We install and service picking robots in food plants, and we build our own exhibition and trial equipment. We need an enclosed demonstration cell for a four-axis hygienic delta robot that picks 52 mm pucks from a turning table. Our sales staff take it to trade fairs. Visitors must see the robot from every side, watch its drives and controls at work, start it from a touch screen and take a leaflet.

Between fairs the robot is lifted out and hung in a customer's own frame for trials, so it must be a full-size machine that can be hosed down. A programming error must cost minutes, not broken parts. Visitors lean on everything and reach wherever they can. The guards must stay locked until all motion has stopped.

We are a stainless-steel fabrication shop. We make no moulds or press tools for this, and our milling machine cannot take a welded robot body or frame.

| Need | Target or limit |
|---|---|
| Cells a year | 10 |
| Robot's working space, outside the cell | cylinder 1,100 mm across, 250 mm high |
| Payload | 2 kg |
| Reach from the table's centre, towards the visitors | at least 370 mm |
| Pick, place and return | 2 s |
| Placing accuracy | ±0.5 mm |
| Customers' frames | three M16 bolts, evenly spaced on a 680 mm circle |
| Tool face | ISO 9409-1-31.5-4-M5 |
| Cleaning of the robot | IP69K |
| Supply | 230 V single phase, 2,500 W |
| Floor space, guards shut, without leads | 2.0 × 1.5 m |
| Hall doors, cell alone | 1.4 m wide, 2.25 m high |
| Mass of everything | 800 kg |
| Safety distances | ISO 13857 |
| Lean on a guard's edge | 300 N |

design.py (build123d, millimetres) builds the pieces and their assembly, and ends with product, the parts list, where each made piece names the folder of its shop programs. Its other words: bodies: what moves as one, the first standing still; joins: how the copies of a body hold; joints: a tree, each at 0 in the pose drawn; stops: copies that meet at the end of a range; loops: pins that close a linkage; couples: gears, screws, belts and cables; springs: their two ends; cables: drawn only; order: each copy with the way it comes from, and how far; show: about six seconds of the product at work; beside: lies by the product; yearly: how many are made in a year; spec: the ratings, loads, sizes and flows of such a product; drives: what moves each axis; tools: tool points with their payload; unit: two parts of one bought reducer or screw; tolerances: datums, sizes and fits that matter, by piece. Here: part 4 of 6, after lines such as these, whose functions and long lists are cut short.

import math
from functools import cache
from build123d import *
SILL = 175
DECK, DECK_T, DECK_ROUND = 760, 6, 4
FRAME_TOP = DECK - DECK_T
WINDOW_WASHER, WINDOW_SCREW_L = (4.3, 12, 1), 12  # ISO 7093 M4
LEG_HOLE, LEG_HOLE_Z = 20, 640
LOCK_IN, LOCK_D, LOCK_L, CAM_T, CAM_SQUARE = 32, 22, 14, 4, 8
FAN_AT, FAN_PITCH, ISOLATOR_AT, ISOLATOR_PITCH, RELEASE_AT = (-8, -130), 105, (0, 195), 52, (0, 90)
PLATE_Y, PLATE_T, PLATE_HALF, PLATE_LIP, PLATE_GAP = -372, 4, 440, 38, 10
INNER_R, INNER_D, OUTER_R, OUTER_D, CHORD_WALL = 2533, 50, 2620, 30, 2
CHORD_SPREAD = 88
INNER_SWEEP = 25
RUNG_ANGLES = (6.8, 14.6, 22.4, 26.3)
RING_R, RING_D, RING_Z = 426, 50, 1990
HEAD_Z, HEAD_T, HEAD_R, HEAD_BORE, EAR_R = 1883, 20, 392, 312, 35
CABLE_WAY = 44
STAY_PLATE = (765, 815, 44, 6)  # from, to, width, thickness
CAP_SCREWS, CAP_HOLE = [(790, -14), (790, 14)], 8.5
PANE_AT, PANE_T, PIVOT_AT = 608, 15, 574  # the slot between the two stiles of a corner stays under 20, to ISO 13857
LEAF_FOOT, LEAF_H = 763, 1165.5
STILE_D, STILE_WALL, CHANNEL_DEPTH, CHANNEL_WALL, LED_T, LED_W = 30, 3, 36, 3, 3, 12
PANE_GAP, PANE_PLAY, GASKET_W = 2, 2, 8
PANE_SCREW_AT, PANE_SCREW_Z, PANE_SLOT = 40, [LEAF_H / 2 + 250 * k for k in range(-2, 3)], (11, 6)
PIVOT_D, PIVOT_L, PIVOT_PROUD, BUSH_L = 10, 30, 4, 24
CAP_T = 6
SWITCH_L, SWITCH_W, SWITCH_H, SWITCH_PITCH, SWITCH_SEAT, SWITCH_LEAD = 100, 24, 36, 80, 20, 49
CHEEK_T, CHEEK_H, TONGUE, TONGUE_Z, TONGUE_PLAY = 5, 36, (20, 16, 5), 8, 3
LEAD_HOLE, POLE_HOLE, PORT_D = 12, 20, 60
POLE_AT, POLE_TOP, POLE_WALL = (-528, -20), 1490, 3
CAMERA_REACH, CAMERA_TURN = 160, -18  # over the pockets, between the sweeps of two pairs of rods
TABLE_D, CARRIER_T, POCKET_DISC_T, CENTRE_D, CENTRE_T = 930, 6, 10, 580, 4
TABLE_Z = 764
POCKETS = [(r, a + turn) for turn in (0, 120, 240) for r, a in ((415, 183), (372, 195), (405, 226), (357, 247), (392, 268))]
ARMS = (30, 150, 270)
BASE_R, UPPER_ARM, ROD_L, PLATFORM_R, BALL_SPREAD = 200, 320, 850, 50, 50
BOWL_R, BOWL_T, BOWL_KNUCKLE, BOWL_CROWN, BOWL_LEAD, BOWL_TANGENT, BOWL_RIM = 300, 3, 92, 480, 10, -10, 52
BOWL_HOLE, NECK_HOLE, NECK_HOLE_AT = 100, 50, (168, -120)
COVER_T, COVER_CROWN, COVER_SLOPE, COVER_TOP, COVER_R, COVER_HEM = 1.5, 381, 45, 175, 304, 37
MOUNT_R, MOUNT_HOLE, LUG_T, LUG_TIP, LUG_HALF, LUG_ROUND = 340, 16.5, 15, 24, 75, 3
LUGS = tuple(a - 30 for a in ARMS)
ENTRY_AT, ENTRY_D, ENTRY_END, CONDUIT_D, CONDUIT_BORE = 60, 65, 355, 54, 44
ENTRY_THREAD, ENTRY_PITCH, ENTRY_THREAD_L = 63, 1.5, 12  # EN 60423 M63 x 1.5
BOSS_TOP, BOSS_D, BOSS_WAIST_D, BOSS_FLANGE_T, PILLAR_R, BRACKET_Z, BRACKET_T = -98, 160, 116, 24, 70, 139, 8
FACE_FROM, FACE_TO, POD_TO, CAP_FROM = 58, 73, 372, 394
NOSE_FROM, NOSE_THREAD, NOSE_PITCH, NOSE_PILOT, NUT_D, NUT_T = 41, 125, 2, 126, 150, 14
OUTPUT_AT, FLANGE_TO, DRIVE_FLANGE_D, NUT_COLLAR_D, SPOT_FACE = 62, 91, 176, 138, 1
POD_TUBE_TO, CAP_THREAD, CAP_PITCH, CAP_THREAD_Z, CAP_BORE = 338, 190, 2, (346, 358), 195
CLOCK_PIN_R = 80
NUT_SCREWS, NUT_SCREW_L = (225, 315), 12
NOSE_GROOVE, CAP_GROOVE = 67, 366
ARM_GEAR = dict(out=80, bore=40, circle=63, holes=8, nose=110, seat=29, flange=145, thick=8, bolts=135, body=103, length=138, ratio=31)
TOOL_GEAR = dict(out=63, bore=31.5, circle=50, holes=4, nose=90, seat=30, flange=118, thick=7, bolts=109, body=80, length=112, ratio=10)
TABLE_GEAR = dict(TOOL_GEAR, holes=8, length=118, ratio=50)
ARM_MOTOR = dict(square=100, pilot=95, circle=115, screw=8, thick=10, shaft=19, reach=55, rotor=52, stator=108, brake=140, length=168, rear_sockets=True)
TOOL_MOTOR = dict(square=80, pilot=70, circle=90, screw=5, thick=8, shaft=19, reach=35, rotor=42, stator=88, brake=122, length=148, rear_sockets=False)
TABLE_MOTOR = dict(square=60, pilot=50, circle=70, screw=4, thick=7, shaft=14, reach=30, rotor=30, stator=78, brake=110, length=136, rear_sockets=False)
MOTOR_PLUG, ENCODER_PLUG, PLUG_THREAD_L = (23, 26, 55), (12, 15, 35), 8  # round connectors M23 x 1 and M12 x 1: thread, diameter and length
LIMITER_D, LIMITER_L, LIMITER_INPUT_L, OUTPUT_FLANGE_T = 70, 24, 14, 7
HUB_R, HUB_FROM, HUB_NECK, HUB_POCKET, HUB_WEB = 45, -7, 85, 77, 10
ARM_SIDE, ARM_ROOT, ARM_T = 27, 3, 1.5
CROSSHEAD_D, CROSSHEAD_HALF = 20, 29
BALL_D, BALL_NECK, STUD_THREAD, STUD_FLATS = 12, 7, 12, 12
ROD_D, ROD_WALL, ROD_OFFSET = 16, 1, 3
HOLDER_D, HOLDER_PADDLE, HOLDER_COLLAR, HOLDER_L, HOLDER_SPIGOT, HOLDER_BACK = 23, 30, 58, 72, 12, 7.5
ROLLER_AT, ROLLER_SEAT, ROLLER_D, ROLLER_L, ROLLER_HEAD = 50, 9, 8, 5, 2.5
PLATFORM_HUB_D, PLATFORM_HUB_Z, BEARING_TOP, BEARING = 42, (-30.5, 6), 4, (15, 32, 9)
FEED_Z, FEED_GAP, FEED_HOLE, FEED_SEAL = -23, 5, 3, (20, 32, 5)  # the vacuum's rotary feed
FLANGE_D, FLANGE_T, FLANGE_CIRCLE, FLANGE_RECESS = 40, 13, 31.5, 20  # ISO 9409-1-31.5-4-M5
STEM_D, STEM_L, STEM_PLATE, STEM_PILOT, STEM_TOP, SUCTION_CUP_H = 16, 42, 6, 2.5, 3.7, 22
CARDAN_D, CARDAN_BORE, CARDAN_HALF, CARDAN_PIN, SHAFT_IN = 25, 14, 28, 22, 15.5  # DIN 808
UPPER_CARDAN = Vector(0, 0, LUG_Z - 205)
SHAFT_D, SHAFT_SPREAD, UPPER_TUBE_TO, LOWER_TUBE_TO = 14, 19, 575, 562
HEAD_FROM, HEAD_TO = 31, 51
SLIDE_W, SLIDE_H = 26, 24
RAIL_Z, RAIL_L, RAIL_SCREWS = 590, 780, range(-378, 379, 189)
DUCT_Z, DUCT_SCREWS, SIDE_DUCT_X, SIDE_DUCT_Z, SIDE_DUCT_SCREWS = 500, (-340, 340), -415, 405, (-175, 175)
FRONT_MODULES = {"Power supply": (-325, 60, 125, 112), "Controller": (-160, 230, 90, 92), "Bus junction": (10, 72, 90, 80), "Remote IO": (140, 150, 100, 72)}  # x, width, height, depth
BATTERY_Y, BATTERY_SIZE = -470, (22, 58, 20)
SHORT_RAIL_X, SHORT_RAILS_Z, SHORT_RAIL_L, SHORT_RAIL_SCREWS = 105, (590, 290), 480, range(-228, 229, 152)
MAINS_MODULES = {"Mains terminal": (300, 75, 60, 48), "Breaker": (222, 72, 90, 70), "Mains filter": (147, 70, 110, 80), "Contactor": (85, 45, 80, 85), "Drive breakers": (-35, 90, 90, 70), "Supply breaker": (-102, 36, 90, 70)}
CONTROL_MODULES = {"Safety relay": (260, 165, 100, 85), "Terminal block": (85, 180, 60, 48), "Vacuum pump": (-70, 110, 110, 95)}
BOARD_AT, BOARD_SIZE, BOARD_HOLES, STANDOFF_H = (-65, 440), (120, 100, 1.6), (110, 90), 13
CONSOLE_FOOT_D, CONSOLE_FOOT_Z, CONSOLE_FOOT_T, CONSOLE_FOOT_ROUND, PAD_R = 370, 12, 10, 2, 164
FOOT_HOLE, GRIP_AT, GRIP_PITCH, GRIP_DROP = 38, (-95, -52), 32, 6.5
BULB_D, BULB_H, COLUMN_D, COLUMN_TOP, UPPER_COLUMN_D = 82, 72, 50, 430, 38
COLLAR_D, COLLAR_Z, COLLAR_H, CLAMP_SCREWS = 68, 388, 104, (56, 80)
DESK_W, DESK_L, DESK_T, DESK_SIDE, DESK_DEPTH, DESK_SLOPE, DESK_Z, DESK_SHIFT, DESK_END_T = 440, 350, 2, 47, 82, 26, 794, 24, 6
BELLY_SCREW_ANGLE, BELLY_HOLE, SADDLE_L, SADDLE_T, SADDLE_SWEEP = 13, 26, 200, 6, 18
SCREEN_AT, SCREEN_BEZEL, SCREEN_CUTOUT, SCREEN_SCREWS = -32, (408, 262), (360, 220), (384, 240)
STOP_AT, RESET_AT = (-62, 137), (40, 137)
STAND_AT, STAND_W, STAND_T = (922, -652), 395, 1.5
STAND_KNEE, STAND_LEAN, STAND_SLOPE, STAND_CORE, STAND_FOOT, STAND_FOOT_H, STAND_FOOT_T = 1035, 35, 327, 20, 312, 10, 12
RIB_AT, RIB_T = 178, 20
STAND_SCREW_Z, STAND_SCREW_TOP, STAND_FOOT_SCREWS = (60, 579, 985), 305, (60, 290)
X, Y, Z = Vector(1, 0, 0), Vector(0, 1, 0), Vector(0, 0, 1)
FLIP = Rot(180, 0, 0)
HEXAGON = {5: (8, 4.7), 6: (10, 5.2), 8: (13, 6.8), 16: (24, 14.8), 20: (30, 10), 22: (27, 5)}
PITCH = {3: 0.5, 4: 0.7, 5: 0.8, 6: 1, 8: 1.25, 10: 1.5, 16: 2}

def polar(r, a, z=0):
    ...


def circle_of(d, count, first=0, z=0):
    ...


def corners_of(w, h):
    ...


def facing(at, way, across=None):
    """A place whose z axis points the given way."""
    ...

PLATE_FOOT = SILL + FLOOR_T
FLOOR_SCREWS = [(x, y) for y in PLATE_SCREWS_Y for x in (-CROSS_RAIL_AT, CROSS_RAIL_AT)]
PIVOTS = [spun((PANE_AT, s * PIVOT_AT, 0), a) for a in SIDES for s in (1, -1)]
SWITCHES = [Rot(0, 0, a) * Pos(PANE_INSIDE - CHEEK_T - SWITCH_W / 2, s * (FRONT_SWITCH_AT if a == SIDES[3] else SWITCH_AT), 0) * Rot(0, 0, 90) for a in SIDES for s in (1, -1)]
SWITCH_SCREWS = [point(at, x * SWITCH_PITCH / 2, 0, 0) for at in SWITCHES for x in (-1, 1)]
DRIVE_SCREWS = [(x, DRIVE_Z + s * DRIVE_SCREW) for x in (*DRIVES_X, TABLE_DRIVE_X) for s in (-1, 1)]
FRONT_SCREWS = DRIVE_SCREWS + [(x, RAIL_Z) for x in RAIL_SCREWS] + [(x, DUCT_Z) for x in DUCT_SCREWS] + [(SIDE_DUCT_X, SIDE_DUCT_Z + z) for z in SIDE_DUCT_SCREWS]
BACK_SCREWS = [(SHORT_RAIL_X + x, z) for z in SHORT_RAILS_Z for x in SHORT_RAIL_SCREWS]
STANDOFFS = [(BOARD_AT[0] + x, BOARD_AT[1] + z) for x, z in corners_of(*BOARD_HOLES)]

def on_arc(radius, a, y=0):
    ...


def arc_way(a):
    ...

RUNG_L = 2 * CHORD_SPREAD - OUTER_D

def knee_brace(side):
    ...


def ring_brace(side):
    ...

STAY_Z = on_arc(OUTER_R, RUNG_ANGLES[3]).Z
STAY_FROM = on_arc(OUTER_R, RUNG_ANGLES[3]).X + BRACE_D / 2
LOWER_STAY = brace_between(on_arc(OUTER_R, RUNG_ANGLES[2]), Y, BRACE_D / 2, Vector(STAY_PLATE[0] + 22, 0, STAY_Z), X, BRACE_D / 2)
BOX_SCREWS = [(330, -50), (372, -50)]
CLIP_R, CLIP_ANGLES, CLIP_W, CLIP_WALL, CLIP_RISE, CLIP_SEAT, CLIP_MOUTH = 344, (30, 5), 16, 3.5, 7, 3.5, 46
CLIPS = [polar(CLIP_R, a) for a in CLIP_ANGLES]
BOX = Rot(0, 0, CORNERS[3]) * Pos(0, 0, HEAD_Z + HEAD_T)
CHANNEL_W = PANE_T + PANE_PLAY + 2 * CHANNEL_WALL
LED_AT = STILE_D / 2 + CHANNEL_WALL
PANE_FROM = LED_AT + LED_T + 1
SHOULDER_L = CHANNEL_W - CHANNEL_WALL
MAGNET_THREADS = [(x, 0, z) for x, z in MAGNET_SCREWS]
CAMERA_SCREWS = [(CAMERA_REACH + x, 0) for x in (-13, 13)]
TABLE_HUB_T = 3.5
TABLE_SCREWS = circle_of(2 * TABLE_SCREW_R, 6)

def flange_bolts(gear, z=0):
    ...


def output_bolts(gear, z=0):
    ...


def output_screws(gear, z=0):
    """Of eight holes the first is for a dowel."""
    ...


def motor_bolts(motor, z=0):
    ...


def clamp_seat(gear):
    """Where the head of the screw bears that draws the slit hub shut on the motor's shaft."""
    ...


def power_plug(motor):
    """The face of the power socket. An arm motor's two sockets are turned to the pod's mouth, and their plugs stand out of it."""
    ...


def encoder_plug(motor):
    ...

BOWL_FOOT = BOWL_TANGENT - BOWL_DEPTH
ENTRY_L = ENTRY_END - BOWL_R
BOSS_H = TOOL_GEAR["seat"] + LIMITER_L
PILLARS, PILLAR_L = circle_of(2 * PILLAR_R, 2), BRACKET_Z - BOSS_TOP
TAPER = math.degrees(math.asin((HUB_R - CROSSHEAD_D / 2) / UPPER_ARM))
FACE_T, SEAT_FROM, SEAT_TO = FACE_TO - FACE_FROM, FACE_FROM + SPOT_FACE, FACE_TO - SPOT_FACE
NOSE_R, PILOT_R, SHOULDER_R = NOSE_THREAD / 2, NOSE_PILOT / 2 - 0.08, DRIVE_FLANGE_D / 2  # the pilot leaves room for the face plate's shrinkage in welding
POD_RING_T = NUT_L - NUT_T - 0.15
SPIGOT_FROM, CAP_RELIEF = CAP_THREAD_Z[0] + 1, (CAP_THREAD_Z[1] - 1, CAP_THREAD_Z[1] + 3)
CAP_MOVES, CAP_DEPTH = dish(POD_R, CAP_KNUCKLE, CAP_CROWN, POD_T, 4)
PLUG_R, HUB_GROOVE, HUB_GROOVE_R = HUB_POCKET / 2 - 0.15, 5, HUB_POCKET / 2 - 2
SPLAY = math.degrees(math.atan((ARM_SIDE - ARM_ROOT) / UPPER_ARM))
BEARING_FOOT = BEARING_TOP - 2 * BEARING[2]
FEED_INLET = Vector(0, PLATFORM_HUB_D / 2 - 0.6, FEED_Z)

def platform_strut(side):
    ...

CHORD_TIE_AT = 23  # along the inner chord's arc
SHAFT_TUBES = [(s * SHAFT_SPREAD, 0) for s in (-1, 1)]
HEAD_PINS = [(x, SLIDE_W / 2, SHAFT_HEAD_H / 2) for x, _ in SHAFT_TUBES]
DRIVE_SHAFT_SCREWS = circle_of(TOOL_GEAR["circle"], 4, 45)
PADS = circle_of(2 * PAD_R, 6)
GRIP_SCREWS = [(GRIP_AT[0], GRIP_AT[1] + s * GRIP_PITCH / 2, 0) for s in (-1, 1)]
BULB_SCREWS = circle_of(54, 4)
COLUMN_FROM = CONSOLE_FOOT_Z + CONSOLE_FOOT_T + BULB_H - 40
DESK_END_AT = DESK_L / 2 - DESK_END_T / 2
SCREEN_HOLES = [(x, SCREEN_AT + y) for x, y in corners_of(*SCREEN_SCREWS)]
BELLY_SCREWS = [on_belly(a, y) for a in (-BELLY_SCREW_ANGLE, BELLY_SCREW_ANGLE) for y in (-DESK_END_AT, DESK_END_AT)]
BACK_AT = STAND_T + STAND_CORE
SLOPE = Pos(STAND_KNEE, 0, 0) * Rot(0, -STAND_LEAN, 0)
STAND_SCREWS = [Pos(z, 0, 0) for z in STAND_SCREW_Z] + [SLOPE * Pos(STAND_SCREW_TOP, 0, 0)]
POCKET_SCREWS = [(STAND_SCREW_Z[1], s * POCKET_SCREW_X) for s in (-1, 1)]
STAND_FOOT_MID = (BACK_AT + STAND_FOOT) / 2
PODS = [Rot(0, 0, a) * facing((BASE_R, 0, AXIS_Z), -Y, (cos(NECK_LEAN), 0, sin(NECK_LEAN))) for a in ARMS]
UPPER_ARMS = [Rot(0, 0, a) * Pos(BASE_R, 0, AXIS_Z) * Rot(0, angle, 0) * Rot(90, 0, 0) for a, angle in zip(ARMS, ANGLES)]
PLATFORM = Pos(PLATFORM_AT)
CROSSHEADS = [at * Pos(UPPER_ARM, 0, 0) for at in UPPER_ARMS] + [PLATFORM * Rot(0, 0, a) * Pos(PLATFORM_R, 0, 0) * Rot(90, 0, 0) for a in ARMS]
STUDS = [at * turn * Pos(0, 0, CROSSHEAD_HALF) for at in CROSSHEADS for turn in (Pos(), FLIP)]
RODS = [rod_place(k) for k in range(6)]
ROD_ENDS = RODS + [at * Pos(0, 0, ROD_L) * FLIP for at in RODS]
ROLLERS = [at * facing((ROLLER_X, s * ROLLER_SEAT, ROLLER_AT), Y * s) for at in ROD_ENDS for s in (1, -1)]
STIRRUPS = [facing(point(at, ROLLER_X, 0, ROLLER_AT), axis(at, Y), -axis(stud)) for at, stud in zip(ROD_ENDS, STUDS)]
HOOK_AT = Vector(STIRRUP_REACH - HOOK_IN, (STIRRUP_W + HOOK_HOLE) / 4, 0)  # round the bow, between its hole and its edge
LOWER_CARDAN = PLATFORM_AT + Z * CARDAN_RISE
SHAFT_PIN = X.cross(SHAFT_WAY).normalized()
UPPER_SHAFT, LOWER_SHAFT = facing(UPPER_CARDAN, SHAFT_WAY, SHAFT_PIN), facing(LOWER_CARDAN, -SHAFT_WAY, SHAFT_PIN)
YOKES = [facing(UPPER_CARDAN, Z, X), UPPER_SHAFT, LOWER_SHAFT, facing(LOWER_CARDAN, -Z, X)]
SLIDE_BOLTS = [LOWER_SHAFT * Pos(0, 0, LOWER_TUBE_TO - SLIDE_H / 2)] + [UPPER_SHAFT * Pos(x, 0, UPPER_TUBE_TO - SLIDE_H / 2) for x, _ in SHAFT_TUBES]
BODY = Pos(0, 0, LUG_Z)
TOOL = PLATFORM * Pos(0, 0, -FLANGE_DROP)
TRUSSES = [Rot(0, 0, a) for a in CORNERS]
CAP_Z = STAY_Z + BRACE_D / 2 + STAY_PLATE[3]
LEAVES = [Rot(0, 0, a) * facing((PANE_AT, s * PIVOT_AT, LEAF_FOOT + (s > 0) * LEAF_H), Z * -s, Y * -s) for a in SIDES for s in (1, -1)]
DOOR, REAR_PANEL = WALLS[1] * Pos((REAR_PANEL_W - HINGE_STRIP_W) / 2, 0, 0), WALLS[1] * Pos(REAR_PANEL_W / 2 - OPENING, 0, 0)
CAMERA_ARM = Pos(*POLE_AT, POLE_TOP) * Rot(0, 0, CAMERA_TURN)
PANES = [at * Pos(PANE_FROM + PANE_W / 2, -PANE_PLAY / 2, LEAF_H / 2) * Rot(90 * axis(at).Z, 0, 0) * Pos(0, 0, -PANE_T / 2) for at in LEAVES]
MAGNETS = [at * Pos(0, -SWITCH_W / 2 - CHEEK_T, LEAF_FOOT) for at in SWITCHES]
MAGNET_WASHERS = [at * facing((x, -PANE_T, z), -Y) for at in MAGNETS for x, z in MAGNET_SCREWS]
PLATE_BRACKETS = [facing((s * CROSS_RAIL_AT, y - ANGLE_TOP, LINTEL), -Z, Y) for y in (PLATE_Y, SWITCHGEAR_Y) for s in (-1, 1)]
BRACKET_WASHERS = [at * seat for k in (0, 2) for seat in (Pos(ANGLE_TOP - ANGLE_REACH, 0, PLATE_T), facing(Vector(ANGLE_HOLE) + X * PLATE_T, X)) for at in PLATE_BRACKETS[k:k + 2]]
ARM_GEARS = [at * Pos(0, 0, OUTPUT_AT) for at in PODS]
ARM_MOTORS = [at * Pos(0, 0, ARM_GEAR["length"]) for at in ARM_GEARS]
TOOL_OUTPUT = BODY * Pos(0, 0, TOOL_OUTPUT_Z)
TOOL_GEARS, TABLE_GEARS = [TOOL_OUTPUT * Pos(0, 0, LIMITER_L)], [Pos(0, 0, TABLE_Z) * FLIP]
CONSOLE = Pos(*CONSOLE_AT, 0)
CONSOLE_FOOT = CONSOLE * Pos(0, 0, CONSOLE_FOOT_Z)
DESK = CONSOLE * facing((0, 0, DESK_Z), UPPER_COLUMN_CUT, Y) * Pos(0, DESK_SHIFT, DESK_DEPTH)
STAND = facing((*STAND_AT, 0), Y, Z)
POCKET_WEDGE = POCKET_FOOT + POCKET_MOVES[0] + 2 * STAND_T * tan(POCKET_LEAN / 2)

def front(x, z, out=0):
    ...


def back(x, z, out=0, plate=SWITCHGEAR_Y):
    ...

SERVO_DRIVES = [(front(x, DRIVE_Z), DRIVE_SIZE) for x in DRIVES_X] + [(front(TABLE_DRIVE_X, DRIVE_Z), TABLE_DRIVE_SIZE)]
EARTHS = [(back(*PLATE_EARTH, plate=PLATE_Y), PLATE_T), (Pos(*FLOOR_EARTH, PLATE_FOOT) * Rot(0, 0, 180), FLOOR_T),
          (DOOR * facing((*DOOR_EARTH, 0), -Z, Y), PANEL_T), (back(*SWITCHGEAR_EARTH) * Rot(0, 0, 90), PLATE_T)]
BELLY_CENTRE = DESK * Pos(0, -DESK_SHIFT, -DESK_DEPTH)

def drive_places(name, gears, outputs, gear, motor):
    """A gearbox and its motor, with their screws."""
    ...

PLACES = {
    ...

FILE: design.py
    "Plate bracket": PLATE_BRACKETS,
    "Bracket washer": BRACKET_WASHERS,
    "Bracket screw": [at * Pos(0, 0, 1) for at in BRACKET_WASHERS],
    "Floor nut": [Pos(*at, SILL) * FLIP for at in FLOOR_SCREWS],
    "Arm servo drive": [at for at, _ in SERVO_DRIVES[:3]],
    "Tool servo drive": [SERVO_DRIVES[3][0]],
    "Table servo drive": [SERVO_DRIVES[4][0]],
    "Encoder battery": [Pos(at.position.X, BATTERY_Y, PLATE_FOOT) for at, _ in SERVO_DRIVES],
    "DIN rail": [front(0, RAIL_Z)],
    "Short DIN rail": [back(SHORT_RAIL_X, z) for z in SHORT_RAILS_Z],
    "Wiring duct": [front(0, DUCT_Z)],
    "Side duct": [front(SIDE_DUCT_X, SIDE_DUCT_Z) * Rot(0, 0, 90)],
    "Servo drive screw": [front(*at, 3) for at in DRIVE_SCREWS],
    "Equipment screw": [front(*at, 1 if at[1] == RAIL_Z else 2) for at in FRONT_SCREWS[len(DRIVE_SCREWS):]] + [back(*at, 1) for at in BACK_SCREWS],
    **{name: [front(size[0], RAIL_Z)] for name, size in FRONT_MODULES.items()},
    **{name: [back(size[0] - k * (size[1] + 2), z) for k in range(2 if name == "Contactor" else 1)] for row, z in zip((MAINS_MODULES, CONTROL_MODULES), SHORT_RAILS_Z) for name, size in row.items()},
    "Earth stud": [at * Pos(0, 0, -t) for at, t in EARTHS],
    "Earth lug": [at for at, _ in EARTHS],
    "Earth nut": [at * Pos(0, 0, 1.5) for at, _ in EARTHS],
    "Standoff": [back(*at, -PLATE_T) for at in STANDOFFS],
    "Brake board": [back(*BOARD_AT, STANDOFF_H - PLATE_T)],
    "Board screw": [back(*at, STANDOFF_H - PLATE_T + BOARD_SIZE[2]) for at in STANDOFFS],

    "Inner chord": [at * Pos(on_arc(INNER_R, 0)) for at in TRUSSES],
    "Chord head": [at * Pos(on_arc(INNER_R, INNER_SWEEP)) * Rot(0, -INNER_SWEEP, 0) for at in TRUSSES],
    "Outer chord left": [at * Pos(on_arc(OUTER_R, 0, CHORD_SPREAD)) for at in TRUSSES],
    "Outer chord right": [at * Pos(on_arc(OUTER_R, 0, -CHORD_SPREAD)) for at in TRUSSES],
    "Zigzag left": TRUSSES,
    "Zigzag right": TRUSSES,
    "Rung": [at * facing(on_arc(OUTER_R, a, -RUNG_L / 2), Y) for at in TRUSSES for a in RUNG_ANGLES],
    "Knee brace left": [at * knee_brace(1)[0] for at in TRUSSES],
    "Knee brace right": [at * knee_brace(-1)[0] for at in TRUSSES],
    "Ring brace left": [at * ring_brace(1)[0] for at in TRUSSES],
    "Ring brace right": [at * ring_brace(-1)[0] for at in TRUSSES],
    "Upper stay": [at * facing((STAY_FROM, 0, STAY_Z), X) for at in TRUSSES],
    "Lower stay": [at * LOWER_STAY[0] for at in TRUSSES],
    "Stay plate": [at * Pos(sum(STAY_PLATE[:2]) / 2, 0, CAP_Z - STAY_PLATE[3]) for at in TRUSSES],
    "Head plate": [Pos(0, 0, HEAD_Z)],
    "Top ring": [Pos(0, 0, RING_Z)],
    "Camera pole": [Pos(*POLE_AT, DECK)],
    "Camera arm": [CAMERA_ARM],
    "Camera": [CAMERA_ARM * Pos(CAMERA_REACH, 0, 0) * FLIP],
    "Camera screw": [CAMERA_ARM * Pos(*at, 5) for at in CAMERA_SCREWS],
    "Conduit box": [BOX],
    "Box screw": [BOX * Pos(*at, 4) for at in BOX_SCREWS],
    "Conduit": [Pos()],
    "Conduit fitting": [BODY * facing(polar(ENTRY_END, ENTRY_AT), polar(1, ENTRY_AT), Z)],
    "Conduit clip": [Pos(at + Z * (HEAD_Z + HEAD_T)) * Rot(0, 0, a) for at, a in zip(CLIPS, CLIP_ANGLES)],
    "Clip screw": [Pos(at + Z * (HEAD_Z + HEAD_T + CLIP_SEAT)) for at in CLIPS],

    "Stile": LEAVES,
    "Pane channel": [at * Pos(STILE_D / 2, 0, 0) * Rot(0, 0, -90) for at in LEAVES],
    "Pivot bush": [at * end for at in LEAVES for end in (Pos(), Pos(0, 0, LEAF_H) * FLIP)],

    "LED strip": [at * Pos(LED_AT, 0, LEAF_H / 2) for at in LEAVES],
    "Pane": PANES[:6],
    "Front pane": PANES[6:],
    "Pane screw": [at * facing((PANE_SCREW_AT, -CHANNEL_W / 2, z), -Y) for at in LEAVES for z in PANE_SCREW_Z],
    "Pane gasket": [at * Pos(x, PANE_T / 2, 2) for at in LEAVES for x in (PANE_FROM + GASKET_W / 2, STILE_D / 2 + CHANNEL_DEPTH - GASKET_W / 2)],
    "Guard magnet": MAGNETS,
    "Magnet washer": MAGNET_WASHERS,
    "Magnet screw": [at * Pos(0, 0, 1.2) for at in MAGNET_WASHERS],
    "Guard switch": [at * Pos(0, 0, DECK) for at in SWITCHES],
    "Switch screw": [Pos(at + Z * (DECK + SWITCH_SEAT)) for at in SWITCH_SCREWS],
    "Pivot sleeve": [Pos(at + Z * FRAME_TOP) for at in PIVOTS],
    "Pivot pin": [Pos(at + Z * (CAP_Z + CAP_T + PIVOT_PROUD - PIVOT_L)) for at in PIVOTS],
    "Post cap": [at * Pos(0, 0, CAP_Z) for at in TRUSSES],
    "Cap washer": [at * Pos(*hole, CAP_Z + CAP_T) for at in TRUSSES for hole in CAP_SCREWS],
    "Cap screw": [at * Pos(*hole, CAP_Z + CAP_T + 1.6) for at in TRUSSES for hole in CAP_SCREWS],

    **drive_places("Table", TABLE_GEARS, TABLE_GEARS, TABLE_GEAR, TABLE_MOTOR),
    "Table carrier": [Pos(0, 0, TABLE_Z)],
    "Table hub": [Pos(0, 0, TABLE_Z + CARRIER_T)],
    "Table hub screw": [Pos(at) for at in output_screws(TABLE_GEAR, TABLE_Z + CARRIER_T + TABLE_HUB_T)],
    "Pocket disc": [Pos(0, 0, TABLE_Z + CARRIER_T)],
    "Centre disc": [Pos(0, 0, TABLE_Z + CARRIER_T + POCKET_DISC_T)],
    "Disc screw": [Pos(at + Z * (TABLE_Z + CARRIER_T + POCKET_DISC_T + CENTRE_T)) for at in TABLE_SCREWS],
    "Puck": [Pos(polar(r, a, TABLE_Z + CARRIER_T)) for k, (r, a) in enumerate(POCKETS) if k % 5 > 2],

    "Bowl": [BODY * Pos(0, 0, BOWL_FOOT)],
    "Lug": [BODY * Rot(0, 0, a) for a in LUGS],
    "Entry tube": [BODY * facing(polar(BOWL_R, ENTRY_AT), polar(1, ENTRY_AT))],
    "Centre boss": [TOOL_OUTPUT],
    "Face plate": [at * Pos(0, 0, FACE_FROM) for at in PODS],
    "Pod tube": [at * Pos(0, 0, FACE_TO) for at in PODS],
    "Pod mouth": PODS,
    "Neck": [at * facing((0, 0, FACE_TO), Y, -X) for at in PODS],
    "Hanger spacer": [BODY * Pos(polar(MOUNT_R, a, LUG_T)) for a in LUGS],
    "Hanger washer": [BODY * Pos(polar(MOUNT_R, a, -3)) for a in LUGS],
    "Hanger bolt": [BODY * Pos(polar(MOUNT_R, a, -3)) * FLIP for a in LUGS],
    "Cover pillar": [BODY * Pos(at + Z * BOSS_TOP) for at in PILLARS],
    "Pillar screw": [BODY * Pos(at + Z * (BRACKET_Z + BRACKET_T)) for at in PILLARS],
    "Cover bracket": [BODY * Pos(0, 0, BRACKET_Z)],
    "Cover seal": [BODY],
    "Cover": [BODY * Pos(0, 0, COVER_TOP) * FLIP],
    "Cover washer": [BODY * Pos(0, 0, COVER_TOP)],
    "Cover bolt": [BODY * Pos(0, 0, COVER_TOP + 1.6)],

    **drive_places("Arm", ARM_GEARS, [at * Pos(0, 0, OUTPUT_AT) for at in UPPER_ARMS], ARM_GEAR, ARM_MOTOR),
    **drive_places("Tool", TOOL_GEARS, TOOL_GEARS, TOOL_GEAR, TOOL_MOTOR),
    "Gearbox screw": [at * Pos(hole) for gears, gear in ((ARM_GEARS, ARM_GEAR), (TOOL_GEARS + TABLE_GEARS, TOOL_GEAR)) for at in gears for hole in flange_bolts(gear, gear["seat"] + gear["thick"])],
    "Clamp screw": [at * facing(clamp_seat(gear), Y) for gears, gear in ((ARM_GEARS, ARM_GEAR), (TOOL_GEARS, TOOL_GEAR), (TABLE_GEARS, TABLE_GEAR)) for at in gears],
    "Drive flange": PODS,
    "Clocking pin": [at * Pos(0, CLOCK_PIN_R, SEAT_TO - 7) for at in PODS],
    "Arm lip seal": [at * Pos(0, 0, NOSE_FROM) for at in PODS],
    "Nose O-ring": [at * Pos(0, 0, NOSE_GROOVE) for at in PODS],
    "Cap O-ring": [at * Pos(0, 0, CAP_GROOVE) for at in PODS],
    "Cap ring": PODS,
    "Pod cap": [at * Pos(0, 0, CAP_FROM + CAP_DEPTH) * FLIP for at in PODS],
    "Pod ring": [at * Pos(0, 0, SEAT_FROM - POD_RING_T) for at in PODS],
    "Pod nut": [at * Pos(0, 0, NOSE_FROM) for at in PODS],
    "Nut screw": [at * facing(polar(NOSE_R + NUT_SCREW_L, a, NOSE_FROM + NUT_T / 2), polar(1, a)) for at in PODS for a in NUT_SCREWS],
    "Motor plug": [at * power_plug(ARM_MOTOR) for at in ARM_MOTORS],
    "Encoder plug": [at * encoder_plug(ARM_MOTOR) for at in ARM_MOTORS],

    "Arm hub": UPPER_ARMS,
    "Arm inner wall": [at * Pos(0, 0, ARM_SIDE - ARM_T) for at in UPPER_ARMS],
    "Arm outer wall": [at * Pos(0, 0, -ARM_ROOT) * Rot(0, SPLAY, 0) for at in UPPER_ARMS],
    "Arm strip": [at * Rot(0, 0, -s * TAPER) * facing((0, s * (HUB_R - ARM_T / 2), 0), -Y, X) for at in UPPER_ARMS for s in (1, -1)],
    "Crosshead": CROSSHEADS,
    "Ball stud": STUDS,
    "Arm dowel": [at * Pos(output_bolts(ARM_GEAR, OUTPUT_AT - HUB_WEB)[0]) for at in UPPER_ARMS],
    "Arm screw": [at * Pos(hole) * FLIP for at in UPPER_ARMS for hole in output_screws(ARM_GEAR, OUTPUT_AT - HUB_WEB)],
    "Hub O-ring": [at * Pos(0, 0, HUB_FROM + HUB_GROOVE) for at in UPPER_ARMS],
    "Hub cap": [at * Pos(0, 0, HUB_FROM) for at in UPPER_ARMS],

    "Rod": [at * Pos(0, 0, HOLDER_L) for at in RODS],
    "Cup holder": ROD_ENDS,
    "Cup": [at * facing((-ROD_OFFSET, 0, 0), X) for at in ROD_ENDS],
    "Stirrup": STIRRUPS,
    "Roller": ROLLERS,
    "Roller screw": [at * Pos(0, 0, ROLLER_L + ROLLER_HEAD) for at in ROLLERS],
    "Rod spring": [at * facing(HOOK_AT, X, Y) for at in STIRRUPS[::2]],

    "Platform hub": [PLATFORM],
    "Platform strut left": [PLATFORM * Rot(0, 0, a) * platform_strut(1)[0] for a in ARMS],
    "Platform strut right": [PLATFORM * Rot(0, 0, a) * platform_strut(-1)[0] for a in ARMS],
    "Spindle bearing outer ring": [PLATFORM * Pos(0, 0, BEARING_FOOT + k * BEARING[2]) for k in (1, 0)],
    "Spindle bearing inner ring": [PLATFORM * Pos(0, 0, BEARING_FOOT + k * BEARING[2]) for k in (1, 0)],
    "Bearing circlip": [PLATFORM * Pos(0, 0, BEARING_FOOT - 1.25)],
    "Tool flange": [PLATFORM],
    "Bearing spacer": [PLATFORM * Pos(0, 0, BEARING_TOP)],
    "Feed seal": [PLATFORM * facing(Z * (FEED_Z + s * FEED_GAP / 2), Z * s) for s in (1, -1)],
    "Suction stem": [TOOL],
    "Stem O-ring": [TOOL * Pos(0, 0, STEM_PILOT + 0.75)],
    "Stem screw": [TOOL * Pos(at) * FLIP for at in circle_of(FLANGE_CIRCLE, 4, 0, -STEM_PLATE)],
    "Suction cup": [TOOL * Pos(0, 0, -STEM_L)],
    "Hose clip": [UPPER_ARMS[0] * Pos(0, 0, -ARM_ROOT) * Rot(0, SPLAY, 0) * Pos(x, 0, 0) * FLIP for x in (90, 230)],
    "Hose tie": [RODS[1] * Pos(0, 0, z) for z in (130, ROD_L - 130)],
    "Chord tie": [TRUSSES[0] * facing(on_arc(INNER_R, CHORD_TIE_AT), -arc_way(CHORD_TIE_AT), arc_way(CHORD_TIE_AT + 90))],
    "Hose fitting": [PLATFORM * facing(FEED_INLET, Y)],

    "Limiter input": [TOOL_OUTPUT],
    "Limiter output": [TOOL_OUTPUT],
    "Limiter screw": [TOOL_GEARS[0] * Pos(at) * FLIP for at in output_bolts(TOOL_GEAR, -OUTPUT_FLANGE_T)],
    "Drive shaft": [TOOL_OUTPUT],
    "Drive shaft screw": [TOOL_OUTPUT * Pos(at - Z * OUTPUT_FLANGE_T) * FLIP for at in DRIVE_SHAFT_SCREWS],
    "Shaft lip seal": [TOOL_OUTPUT * Pos(0, 0, -24)],
    "Cardan yoke": YOKES,
    "Cardan cross": [facing(at, X.cross(SHAFT_PIN), X) for at in (UPPER_CARDAN, LOWER_CARDAN)],
    "Cardan pin": [at * facing((0, -12, CARDAN_PIN), Y) for at in YOKES],
    "Shaft stub": [UPPER_SHAFT],
    "Shaft head": [UPPER_SHAFT * Pos(0, 0, HEAD_FROM)],
    "Upper tube": [UPPER_SHAFT * Pos(*at, HEAD_FROM) for at in SHAFT_TUBES],
    "Head pin": [UPPER_SHAFT * facing((x, -12, HEAD_FROM + z), Y) for x, _, z in HEAD_PINS],
    "Lower slide": [UPPER_SHAFT * Pos(0, 0, UPPER_TUBE_TO - SLIDE_H)],
    "Lower tube": [LOWER_SHAFT * Pos(0, 0, SHAFT_IN)],
    "Upper slide": [LOWER_SHAFT * Pos(0, 0, LOWER_TUBE_TO - SLIDE_H)],
    "Slide screw": [at * facing((0, SLIDE_W / 2, 0), Y) for at in SLIDE_BOLTS],
    "Slide nut": [at * facing((0, -SLIDE_W / 2, 0), -Y) for at in SLIDE_BOLTS],

    "Console foot": [CONSOLE_FOOT],
    "Console pad": [CONSOLE_FOOT * Pos(at) for at in PADS],
    "Cord grip": [CONSOLE_FOOT * Pos(*GRIP_AT, 0)],
    "Grip screw": [CONSOLE_FOOT * Pos(at) * Pos(0, 0, -2) * FLIP for at in GRIP_SCREWS],
    "Column base": [CONSOLE_FOOT * Pos(0, 0, CONSOLE_FOOT_T)],
    "Column screw": [CONSOLE_FOOT * Pos(at) * FLIP for at in BULB_SCREWS],
    "Lower column": [CONSOLE * Pos(0, 0, COLUMN_FROM)],
    "Column collar": [CONSOLE * Pos(0, 0, COLLAR_Z)],
    "Collar screw": [CONSOLE * facing((-UPPER_COLUMN_D / 2 - 12, 0, COLLAR_Z + z), -X) for z in CLAMP_SCREWS],
    "Upper column": [CONSOLE * Pos(0, 0, COLUMN_FROM)],
    "Desk saddle": [BELLY_CENTRE],
    "Desk belly": [DESK],
    "Desk hood": [DESK * facing((DESK_W / 2, 0, -DESK_SIDE), -X, Z)],
    "Desk end": [DESK * Pos(0, s * DESK_END_AT, 0) * Rot(90, 0, 0) for s in (-1, 1)],
    "Belly screw": [DESK * facing(at, -way) for at, way in BELLY_SCREWS],
    "Touch panel": [DESK * Pos(0, SCREEN_AT, 0)],
    "Panel screw": [DESK * Pos(*at, -DESK_T) * FLIP for at in SCREEN_HOLES],
    "Stop collar": [DESK * Pos(*STOP_AT, 0)],
    "Stop button": [DESK * Pos(*STOP_AT, 0)],
    "Reset button": [DESK * Pos(*RESET_AT, 0)],
    "Contact block": [DESK * Pos(*at, -DESK_T) * FLIP for at in (STOP_AT, RESET_AT)] + [REAR_PANEL * Pos(*RELEASE_AT, 0) * FLIP],

    "Stand rib": [STAND * Pos(0, s * RIB_AT, 0) * Rot(90, 0, 0) for s in (-1, 1)],
    "Stand face": [STAND],
    "Stand back": [STAND],
    "Stand foot": [Pos(*STAND_AT, STAND_FOOT_H) * Pos(0, STAND_FOOT_MID, 0)],
    "Stand screw": [STAND * at * Pos(0, s * RIB_AT, z) * turn for z, turn in ((0, FLIP), (BACK_AT + STAND_T, Pos())) for at in STAND_SCREWS for s in (-1, 1)],
    "Stand foot screw": [Pos(*STAND_AT, STAND_FOOT_H + STAND_FOOT_T) * Pos(s * RIB_AT, y, 0) for s in (-1, 1) for y in STAND_FOOT_SCREWS],
    "Pocket nut": [STAND * Pos(*at, STAND_T) for at in POCKET_SCREWS],
    "Leaflet pocket": [STAND],
    "Pocket screw": [STAND * Pos(*at, -STAND_T) * FLIP for at in POCKET_SCREWS],
    "Leaflets": [STAND * Pos(POCKET_WEDGE, 0, 0)],
    "Poster": [STAND * SLOPE * Pos(184, 0, -1)],
}


# ---------------------------------------------------------------- the product
STEEL, ALUMINIUM, ACETAL = "stainless steel 304", "aluminium 6061-T6", "acetal (POM)"
BRUSHED, BLACK = "#a39b8d stainless steel", "black plastic"


def one(name, k=0):
    return f"{name}-{k + 1}"


def every(*names):
    return [one(name, k) for name in names for k in range(len(PLACES[name]))]


def share(k, count, *names):
    """The k-th of so many equal shares of these pieces' copies."""
    return [copy for name in names for copy in every(name)[k * len(PLACES[name]) // count:(k + 1) * len(PLACES[name]) // count]]


def place_of(copy):
    name, _, number = copy.rpartition("-")
    return PLACES[name][int(number) - 1]


def xyz(v):
    return [round(c, 4) for c in Vector(v)]


def made(material, finish, *names, **more):
    return {name: {"folder": name.lower().replace(" ", "_"), "material": material, "finish": finish, **more} for name in names}


def bought(what, finish, grams, **more):
    return {"bought": what, "finish": finish, "grams": grams, **more}


def threads(places, d, depth, way=-Z, male=False, pitch=None):
    return [{"male": male, "d": d, "pitch": pitch or PITCH[d], "from": xyz(at), "to": xyz(Vector(at) + way * depth)} for at in places]


def drive_pieces(name, gear, motor, gearbox, servo, gear_grams, motor_grams, screw):
    steel, paint = dict(material="steel"), "black paint"
    power, encoder = [dict(threads=threads([at.position], plug[0], PLUG_THREAD_L + 1, male=True, pitch=1)) if motor["rear_sockets"] else {} for at, plug in ((power_plug(motor), MOTOR_PLUG), (encoder_plug(motor), ENCODER_PLUG))]
    return {f"{name} gearbox": bought(gearbox, "#27508c paint", round(0.65 * gear_grams), **steel, threads=threads(motor_bolts(motor, gear["length"]), motor["screw"], 18)),
            f"{name} gearbox output": bought(gearbox, "steel", round(0.3 * gear_grams), **steel, threads=threads(output_screws(gear), 6, 15, Z)),
            f"{name} gearbox input": bought(gearbox, "steel", round(0.05 * gear_grams), **steel, threads=threads([clamp_seat(gear) - Y * 4.75], 4, 11, -Y)),
            f"{name} motor stator": bought(servo, paint, round(0.55 * motor_grams), material="aluminium", **power),
            f"{name} motor rotor": bought(servo, "steel", round(0.2 * motor_grams), **steel),
            f"{name} motor brake": bought(servo, "dark grey paint", round(0.2 * motor_grams), **steel),
            f"{name} motor encoder": bought(servo, BLACK, round(0.05 * motor_grams), **encoder),
            f"{name} motor screw": {"bought": screw}}


BARREL, BLOCK = threads([Z * 0], 22, 12, male=True, pitch=1), threads([Z * 0], 22, 14, Z, pitch=1)
QUARTER_TURN = "quarter-turn cabinet lock for a square key, with stops and a friction spring, stainless"
LIMITER = "backlash-free ball-detent torque limiter, set to 25 N m, engages at one place in a turn, flanges ISO 9409-1-50-4-M6"
PIECES = {
    **made(STEEL, BRUSHED, "Foot plate", "Leg", "Rail", "Rail stub", "Cross rail", "Ledge", "Window post", "Floor", "Side panel", "Front panel", "Door tab", "Deck", "Table seat", "Service door",
           "Window sill", "Window stop", "Rear panel", "Hinge strip", "Console foot", "Column base", "Lower column", "Column collar", "Upper column", "Desk saddle", "Desk belly", "Desk hood", "Desk end", "Stand face", "Stand back", "Stand foot", "Leaflet pocket"),
    **made(STEEL, "stainless steel", "Inner chord", "Chord head", "Outer chord left", "Outer chord right", "Zigzag left", "Zigzag right", "Rung", "Knee brace left", "Knee brace right", "Ring brace left",
           "Ring brace right", "Upper stay", "Lower stay", "Stay plate", "Post cap", "Head plate", "Top ring", "Camera pole", "Camera arm", "Stile", "Pane channel", "Pivot sleeve", "Centre disc", "Hanger spacer",
           "Bowl", "Cover", "Lug", "Cover bracket", "Face plate", "Pod tube", "Neck", "Pod cap",
           "Arm hub", "Arm inner wall", "Arm outer wall", "Arm strip", "Rod", "Cup holder", "Stirrup", "Platform hub", "Platform strut left", "Platform strut right", "Tool flange", "Bearing spacer",
           "Drive shaft", "Shaft stub", "Shaft head", "Lower tube"),
    **made("stainless steel 420", "stainless steel", "Upper tube"),
    **made(STEEL, "stainless steel", "Entry tube", threads=threads([Z * ENTRY_L], ENTRY_THREAD, ENTRY_THREAD_L, male=True, pitch=ENTRY_PITCH)),
    **made(STEEL, "stainless steel", "Drive flange", threads=threads([(0, 0, NOSE_FROM)], NOSE_THREAD, NUT_T + 1, Z, True, NOSE_PITCH)),
    **made(STEEL, "stainless steel", "Centre boss", threads=threads([at + Z * BOSS_H for at in PILLARS], 10, 16)),
    **made(STEEL, "stainless steel", "Cover pillar", threads=threads([Z * -3], 10, 10, male=True)),
    **made(STEEL, "stainless steel", "Pod nut", threads=threads([(0, 0, 0)], NOSE_THREAD, NUT_T, Z, False, NOSE_PITCH)),
    **made(STEEL, "stainless steel", "Pod mouth", threads=threads([Z * CAP_THREAD_Z[1]], CAP_THREAD, CAP_THREAD_Z[1] - CAP_THREAD_Z[0], pitch=CAP_PITCH)),
    **made(STEEL, "stainless steel", "Cap ring", threads=threads([Z * SPIGOT_FROM], CAP_THREAD, CAP_RELIEF[0] - SPIGOT_FROM, Z, True, CAP_PITCH)),
    **made(STEEL, "stainless steel", "Crosshead", threads=[*threads([Z * CROSSHEAD_HALF], 8, STUD_THREAD + 2), *threads([Z * -CROSSHEAD_HALF], 8, STUD_THREAD + 2, Z)]),
    **made(STEEL, "polished stainless steel", "Ball stud", threads=threads([Z * -2], 8, STUD_THREAD - 2, male=True)),
    **made("stainless spring steel 301", "stainless steel", "Rod spring"),
    **made("galvanised steel DX51D", "zinc steel", "Equipment plate", "Switchgear plate", "Plate bracket"),
    **made("aluminium 5052-H32", "aluminium", "Table carrier"),
    **made("aluminium 5052-H32", "black paint", "Stand rib"),
    **made(ALUMINIUM, "aluminium", "Table hub", "Suction stem"),
    **made(ACETAL, BLACK, "Hub cap", "Pivot bush"),
    **made(ACETAL, "white plastic", "Pod ring", "Cup", "Roller", "Upper slide", "Lower slide"),
    **made("acrylic", "clear", "Pane", "Front pane", "Window"),
    **made("acrylic", "white plastic", "Pocket disc"),
    **made("FR4", "green", "Brake board"),
    **drive_pieces("Arm", ARM_GEAR, ARM_MOTOR, "planetary gearbox 31:1, flange output on taper bearings, size 025", "AC servo motor 1000 W 230 V 3.18 N m 3000 rpm, 24 V brake 7.8 N m, 17-bit absolute encoder", 6000, 4500, "ISO4762 M8x25"),
    **drive_pieces("Tool", TOOL_GEAR, TOOL_MOTOR, "planetary gearbox 10:1, flange output on taper bearings, size 010", "AC servo motor 750 W 230 V 2.4 N m 3000 rpm, 24 V brake 2.45 N m, 17-bit absolute encoder", 3200, 3100, "ISO4762 M5x20"),
    **drive_pieces("Table", TABLE_GEAR, TABLE_MOTOR, "planetary gearbox 50:1, flange output on taper bearings, size 010", "AC servo motor 400 W 230 V 1.3 N m 3000 rpm, 24 V brake 1.27 N m, 17-bit absolute encoder", 3600, 1700, "ISO4762 M4x20"),
    "Limiter input": bought(LIMITER, "steel", 350, material="steel"),
    "Limiter output": bought(LIMITER, "steel", 220, material="steel", threads=threads(DRIVE_SHAFT_SCREWS, 6, LIMITER_L - LIMITER_INPUT_L, Z)),
    "Motor plug": bought("motor connector M23, 6 poles, 630 V 28 A", "zinc steel", 90, threads=threads([Z * 0], MOTOR_PLUG[0], PLUG_THREAD_L, pitch=1)),
    "Encoder plug": bought("encoder connector M12, 8 poles, screened", BLACK, 15, threads=threads([Z * 0], ENCODER_PLUG[0], PLUG_THREAD_L, pitch=1)),
    "Nut screw": bought("set screw M6 x 12 with a brass tip, stainless", "stainless steel", 2, material="stainless steel", threads=threads([Z * 0], 6, NUT_SCREW_L, male=True)),
    "Levelling foot": bought("levelling foot 84 x M16", BLACK, 320, material="steel", threads=threads([Z * 28], 16, 67, Z, True)),
    "Fan": bought("filter fan 120 x 38, 24 V 5 W", BLACK, 300, threads=threads([(*at, 0) for at in corners_of(FAN_PITCH, FAN_PITCH)], 4, 38, Z)),
    "Isolator": bought("lockable two-pole main switch 230 V 32 A", "red plastic", 180, threads=threads(corners_of(ISOLATOR_PITCH, ISOLATOR_PITCH), 4, 7, Z)),
    **{name: bought("butt hinge 50 x 50, stainless", "stainless steel", 55, material="stainless steel") for name in ("Hinge frame leaf", "Hinge door leaf")},
    "Door lock": bought(QUARTER_TURN, "stainless steel", 40, material="stainless steel", threads=threads([Z * 0], LOCK_D, LOCK_L, male=True, pitch=1.5)),
    "Lock insert": bought(QUARTER_TURN, "stainless steel", 15, material="stainless steel", threads=threads([Z * (0.2 - LOCK_L - CAM_T)], 6, 9.8, Z)),
    "Lock nut": bought("flat nut M22 x 1.5, stainless", "stainless steel", 10, material="stainless steel", threads=threads([Z * 0], LOCK_D, HEXAGON[LOCK_D][1], Z, pitch=1.5)),
    "Lock cam": bought("cranked tongue 45 for a cabinet lock, stainless", "stainless steel", 25, material="stainless steel"),
    "Earth lug": bought("earth ring lug M6 with toothed lock washer", "brass", 4, material="brass"),
    **{name: bought(f"rubber grommet for a {d} mm hole", "black rubber", d // 4, material="rubber EPDM") for name, d in (
        ("Deck grommet", LEAD_HOLE), ("Leg grommet", LEG_HOLE), ("Pole grommet", POLE_HOLE), ("Port grommet", PORT_D), ("Chord grommet", CABLE_WAY), ("Neck grommet", NECK_HOLE), ("Foot grommet", FOOT_HOLE), ("Belly grommet", BELLY_HOLE))},
    "Cord grip": bought("strain relief clamp for two leads of 6 and 7", BLACK, 5, material="PA6"),
    "Encoder battery": bought("encoder backup battery 3.6 V 2000 mAh, primary, with fuse, in a self-adhesive case", BLACK, 30),
    "Hose tie": bought("double-loop cable tie 3.6 x 1", BLACK, 1, material="PA6", flexible=True),
    "Chord tie": bought("double-loop cable tie 3.6 x 1, long", BLACK, 1, material="PA6", flexible=True),
    "Hose clip": bought("self-adhesive clip for a 6 mm hose", BLACK, 1, material="PA6"),
    "Pane screw": bought("shoulder screw 4 x 20 with M3 x 4, stainless", "stainless steel", 2, material="stainless steel", threads=threads([Z * -SHOULDER_L], 3, 4, male=True)),
    "Pane gasket": bought("self-adhesive rigid PVC glazing packer strip 8 x 2", BLACK, 25, material="PVC"),
    **{name: bought("spring pin ISO 8752 5 x 24, stainless", "stainless steel", 2, material="stainless spring steel 301") for name in ("Cardan pin", "Head pin")},
    "Mains plug": bought("mains plug IEC 60309, 230 V 32 A, with earth", "blue plastic", 240),
    "Cable gland": bought("cable gland M20 with cord grip", "grey plastic", 15, threads=threads([Z * 0], 20, 15, male=True, pitch=1.5)),
    "Puck": bought("plastic puck 52 x 15", "#d9a679 plastic", 45, material=ACETAL, prop=True),
    "Arm servo drive": bought("EtherCAT servo drive 230 V 1.5 kW, 9.4 A, 28 A peak, safe torque off", BLACK, 1800),
    "Tool servo drive": bought("EtherCAT servo drive 230 V 750 W, 4.1 A, 12 A peak, safe torque off", BLACK, 1600),
    "Table servo drive": bought("EtherCAT servo drive 230 V 400 W, 2.6 A, 8 A peak, safe torque off", "dark grey plastic", 1100),
    "DIN rail": bought("DIN rail 35 x 7.5", "zinc steel", 260, material="steel"),
    "Short DIN rail": bought("DIN rail 35 x 7.5, short", "zinc steel", 160, material="steel"),
    "Wiring duct": bought("slotted wiring duct 40 x 60", "grey plastic", 380),
    "Side duct": bought("slotted wiring duct 40 x 60, short", "grey plastic", 220),
    "Power supply": bought("power supply 230 V to 24 V 20 A, with fuse, clips on DIN rail", BLACK, 1000),
    "Controller": bought("machine controller 24 V with EtherCAT master, clips on DIN rail", BLACK, 1100),
    "Bus junction": bought("Ethernet switch 24 V, 5 ports, clips on DIN rail", BLACK, 250),
    "Remote IO": bought("EtherCAT I/O station 24 V, clips on DIN rail", BLACK, 500),
    "Mains terminal": bought("covered supply terminals 230 V 32 A with earth bar, clips on DIN rail", "grey plastic", 180),
    "Breaker": bought("two-pole circuit breaker 230 V 25 A with 30 mA residual current trip, type B, clips on DIN rail", "light grey plastic", 420),
    "Drive breakers": bought("five circuit breakers 1+N 230 V C10 on a comb busbar, with earth terminals, clips on DIN rail", "light grey plastic", 650),
    "Supply breaker": bought("two-pole circuit breaker 230 V C6, clips on DIN rail", "light grey plastic", 250),
    "Mains filter": bought("low-leakage mains filter 230 V 30 A, clips on DIN rail", "aluminium", 700),
    "Contactor": bought("three-pole contactor 32 A with a mirror contact to IEC 60947-4-1, 24 V coil and suppressor, clips on DIN rail", "dark grey plastic", 420),
    "Safety relay": bought("configurable safety relay 24 V with 28 safe inputs and 12 short-circuit-proof safe outputs, clips on DIN rail", "red plastic", 540),
    "Terminal block": bought("terminal block 24 V 20 A with fused plug-in outlets, clips on DIN rail", "grey plastic", 380),
    "Vacuum pump": bought("diaphragm vacuum pump 24 V 30 W, -0.7 bar, with valve, clips on DIN rail", "aluminium", 1100),
    "Camera": bought("vision sensor 24 V with lens and ring light", BLACK, 300, threads=threads([(x - CAMERA_REACH, y, 0) for x, y in CAMERA_SCREWS], 4, 9, Z)),
    "Conduit box": bought("elbow box with a sealed push-in socket for 54 mm conduit", "light grey plastic", 350),
    "Conduit": bought("corrugated conduit 54, soft TPE", "grey rubber", 330, material="TPE"),
    "Conduit fitting": bought("push-in fitting for 54 mm corrugated conduit, female M63 x 1.5, with claws and seals, IP69K", BLACK, 45, material="PA6",
                              threads=threads([Z * 0], ENTRY_THREAD, ENTRY_THREAD_L - 1, pitch=ENTRY_PITCH)),
    "Conduit clip": bought("snap-in clip for 54 mm conduit", "grey plastic", 10, material="PA6"),
    "LED strip": bought("blue LED strip 24 V 5 W, self-adhesive, with a moulded-on torsion-proof two-core lead", "#1e8cff plastic", 40),
    "Guard switch": bought("coded guard switch 24 V 3 W, two channels, with a monitored 2000 N bolt that power unlocks and a 30 N latch", "light grey plastic", 250),
    "Guard magnet": bought("coded magnet and locking tongue for guard switch, on a stainless cheek", "dark grey plastic", 160, material="stainless steel", threads=threads(MAGNET_THREADS, 5, CHEEK_T, Y)),
    "Magnet washer": bought("large washer ISO 7093 M5, stainless", "stainless steel", 1.5, material="stainless steel"),
    "Magnet screw": bought("tamper-proof button head screw M5 x 20 with a nylon patch, stainless", "stainless steel", 4, material="stainless steel", threads=threads([Z * 0], 5, 20, male=True)),
    "Window washer": bought("large washer ISO 7093 M4, stainless", "stainless steel", 0.8, material="stainless steel"),
    "Window screw": bought(f"button head screw M4 x {WINDOW_SCREW_L} with a nylon patch, stainless", "stainless steel", 1.5, material="stainless steel", threads=threads([Z * 0], 4, WINDOW_SCREW_L, male=True)),
    "Cover seal": bought("self-adhesive closed-cell EPDM foam gasket 15 x 6, ring of 600", "blue rubber", 30, material="foam"),
    "Arm lip seal": bought("shaft lip seal 85 x 100 x 9", "black rubber", 30, material="rubber FKM"),
    "Shaft lip seal": bought("shaft lip seal 20 x 35 x 7", "black rubber", 7, material="rubber FKM"),
    "Feed seal": bought("shaft lip seal 20 x 32 x 5", "black rubber", 4, material="rubber FKM"),
    "Bearing circlip": bought("circlip DIN 472 32 x 1.2, stainless", "stainless steel", 2, material="stainless spring steel 301", flexible=True),
    "Suction cup": bought("bellows suction cup 40 with M6 stud", "#2a62c9 rubber", 12, material="silicone", threads=threads([Z * 0], 6, 6, Z, True)),
    "Hose fitting": bought("push-in fitting M5 for 6 mm hose", "stainless steel", 6, material="stainless steel", threads=threads([Z * 0], 5, 4, male=True)),
    "Cardan yoke": bought("universal joint DIN 808, 14 x 25, stainless", "stainless steel", 50, material="stainless steel"),
    "Cardan cross": bought("universal joint DIN 808, 14 x 25, stainless", "stainless steel", 14, material="stainless steel"),
    "Console pad": bought("self-adhesive rubber foot 40 x 12", "black rubber", 15, material="rubber"),
    "Touch panel": bought("touch panel 15 inch, 24 V 30 W", "#b9ab98 plastic", 3200, threads=threads([(*at, 0) for at in corners_of(*SCREEN_SCREWS)], 4, 7, Z)),

    "Stop collar": bought("self-adhesive yellow collar 60 for a stop button", "yellow plastic", 5),
    "Stop button": bought("emergency stop head for a 22 mm hole", "red plastic", 35, threads=BARREL),
    "Reset button": bought("push button head for a 22 mm hole", "#16204a plastic", 20, threads=BARREL),
    "Brake release button": bought("hold-to-run push button head with key, for a 22 mm hole", BLACK, 30, threads=BARREL),
    "Contact block": bought("switch block 24 V 3 A with two contacts", "grey plastic", 30, threads=BLOCK),
    "Poster": bought("self-adhesive poster 330 x 228", "white plastic", 40, material="card"),
    "Leaflets": bought("bundle of leaflets", "white plastic", 600, material="card", prop=True),
    # Screws under the covers and in the table's hub, which carry the drives' torque, are of class 12.9; the others are stainless.
    **{name: {"bought": what, "finish": "blackened steel"} for what, names in {
        "ISO4762 M4x12": ["Clamp screw"], "ISO4762 M5x18": ["Gearbox screw"], "ISO4762 M6x16": ["Drive shaft screw"], "ISO4762 M6x20": ["Arm screw", "Table hub screw", "Limiter screw"]}.items() for name in names},
    **{name: {"bought": what, "finish": "stainless steel"} for what, names in {
        "ISO4762 M5x25": ["Switch screw"], "ISO4762 M8x20": ["Pillar screw"], "ISO4762 M5x12": ["Stem screw", "Box screw"], "ISO4762 M5x35": ["Slide screw"], "ISO4762 M6x20": ["Column screw"],
        "ISO7380 M3x8": ["Board screw", "Belly screw"], "ISO7380 M4x6": ["Equipment screw", "Pocket screw"], "ISO7380 M4x8": ["Servo drive screw", "Panel screw", "Isolator screw", "Grip screw"],
        "ISO7380 M4x10": ["Stand screw", "Fan screw", "Camera screw", "Plate screw"], "ISO7380 M4x14": ["Roller screw"], "ISO7380 M4x20": ["Stand foot screw"],
        "ISO7380 M5x12": ["Bracket screw", "Clip screw"], "ISO7380 M5x16": ["Hinge screw"], "ISO7380 M5x20": ["Disc screw"], "ISO7380 M6x8": ["Door screw"], "ISO7380 M6x14": ["Cap screw"],
        "ISO4017 M16x80": ["Hanger bolt"], "ISO4017 M8x40": ["Cover bolt"], "ISO4026 M8x12": ["Collar screw"], "ISO4032 M16": ["Foot nut"], "ISO4035 M20x1.5": ["Gland nut"], "ISO7040 M5": ["Slide nut", "Hinge nut"],
        "ISO7040 M6": ["Earth nut"], "STUD M6x16": ["Earth stud"], "ISO7089 M5": ["Bracket washer"], "ISO7089 M6": ["Cap washer"], "ISO7089 M16": ["Hanger washer"],
        f"ISO2338 {PIVOT_D}x{PIVOT_L}": ["Pivot pin"], "ISO2338 8x20": ["Clocking pin"], "ISO2338 6x20": ["Arm dowel"],
        f"STANDOFF M3x{STANDOFF_H}": ["Standoff"], "BEARING 6002": ["Spindle bearing outer ring", "Spindle bearing inner ring"]}.items() for name in names},
    **{name: {"bought": "CLINCH M4", "finish": "stainless steel", "material": "hardened stainless steel A286"} for name in ("Pocket nut", "Floor nut")},
    "Cover washer": {"bought": "NYLON M8"},
    "Nose O-ring": {"bought": "ORING 121x3", "material": "rubber EPDM"},
    "Hub O-ring": {"bought": "ORING 73x2.5", "material": "rubber EPDM"},
    "Cap O-ring": {"bought": "ORING 190x3", "material": "rubber EPDM"},
    "Stem O-ring": {"bought": "ORING 12x2", "material": "rubber EPDM"},
}

ARM_WELDMENT = ("Arm hub", "Arm inner wall", "Arm outer wall", "Arm strip")
ROD_NAMES = [f"rod {k // 2 + 1}{'ab'[k % 2]}" for k in range(6)]
STIRRUP_PAIRS = [(k, k + 1) for k in (0, 2, 4)] + [(k + 1, k) for k in (6, 8, 10)]
LEAF_CORNERS = [(k // 2 - k % 2) % 4 for k in range(8)]
LEAF_PANES = every("Pane", "Front pane")
# A guard leaf folds back until it meets the next stile; the console and the stand are in the way of three.
LEAF_SWINGS = [10.75, 10.85, *[187.2] * 4, 156.9, 187.2]


def rod_end(k):
    return share(k, 12, "Cup holder", "Cup", "Roller", "Roller screw")
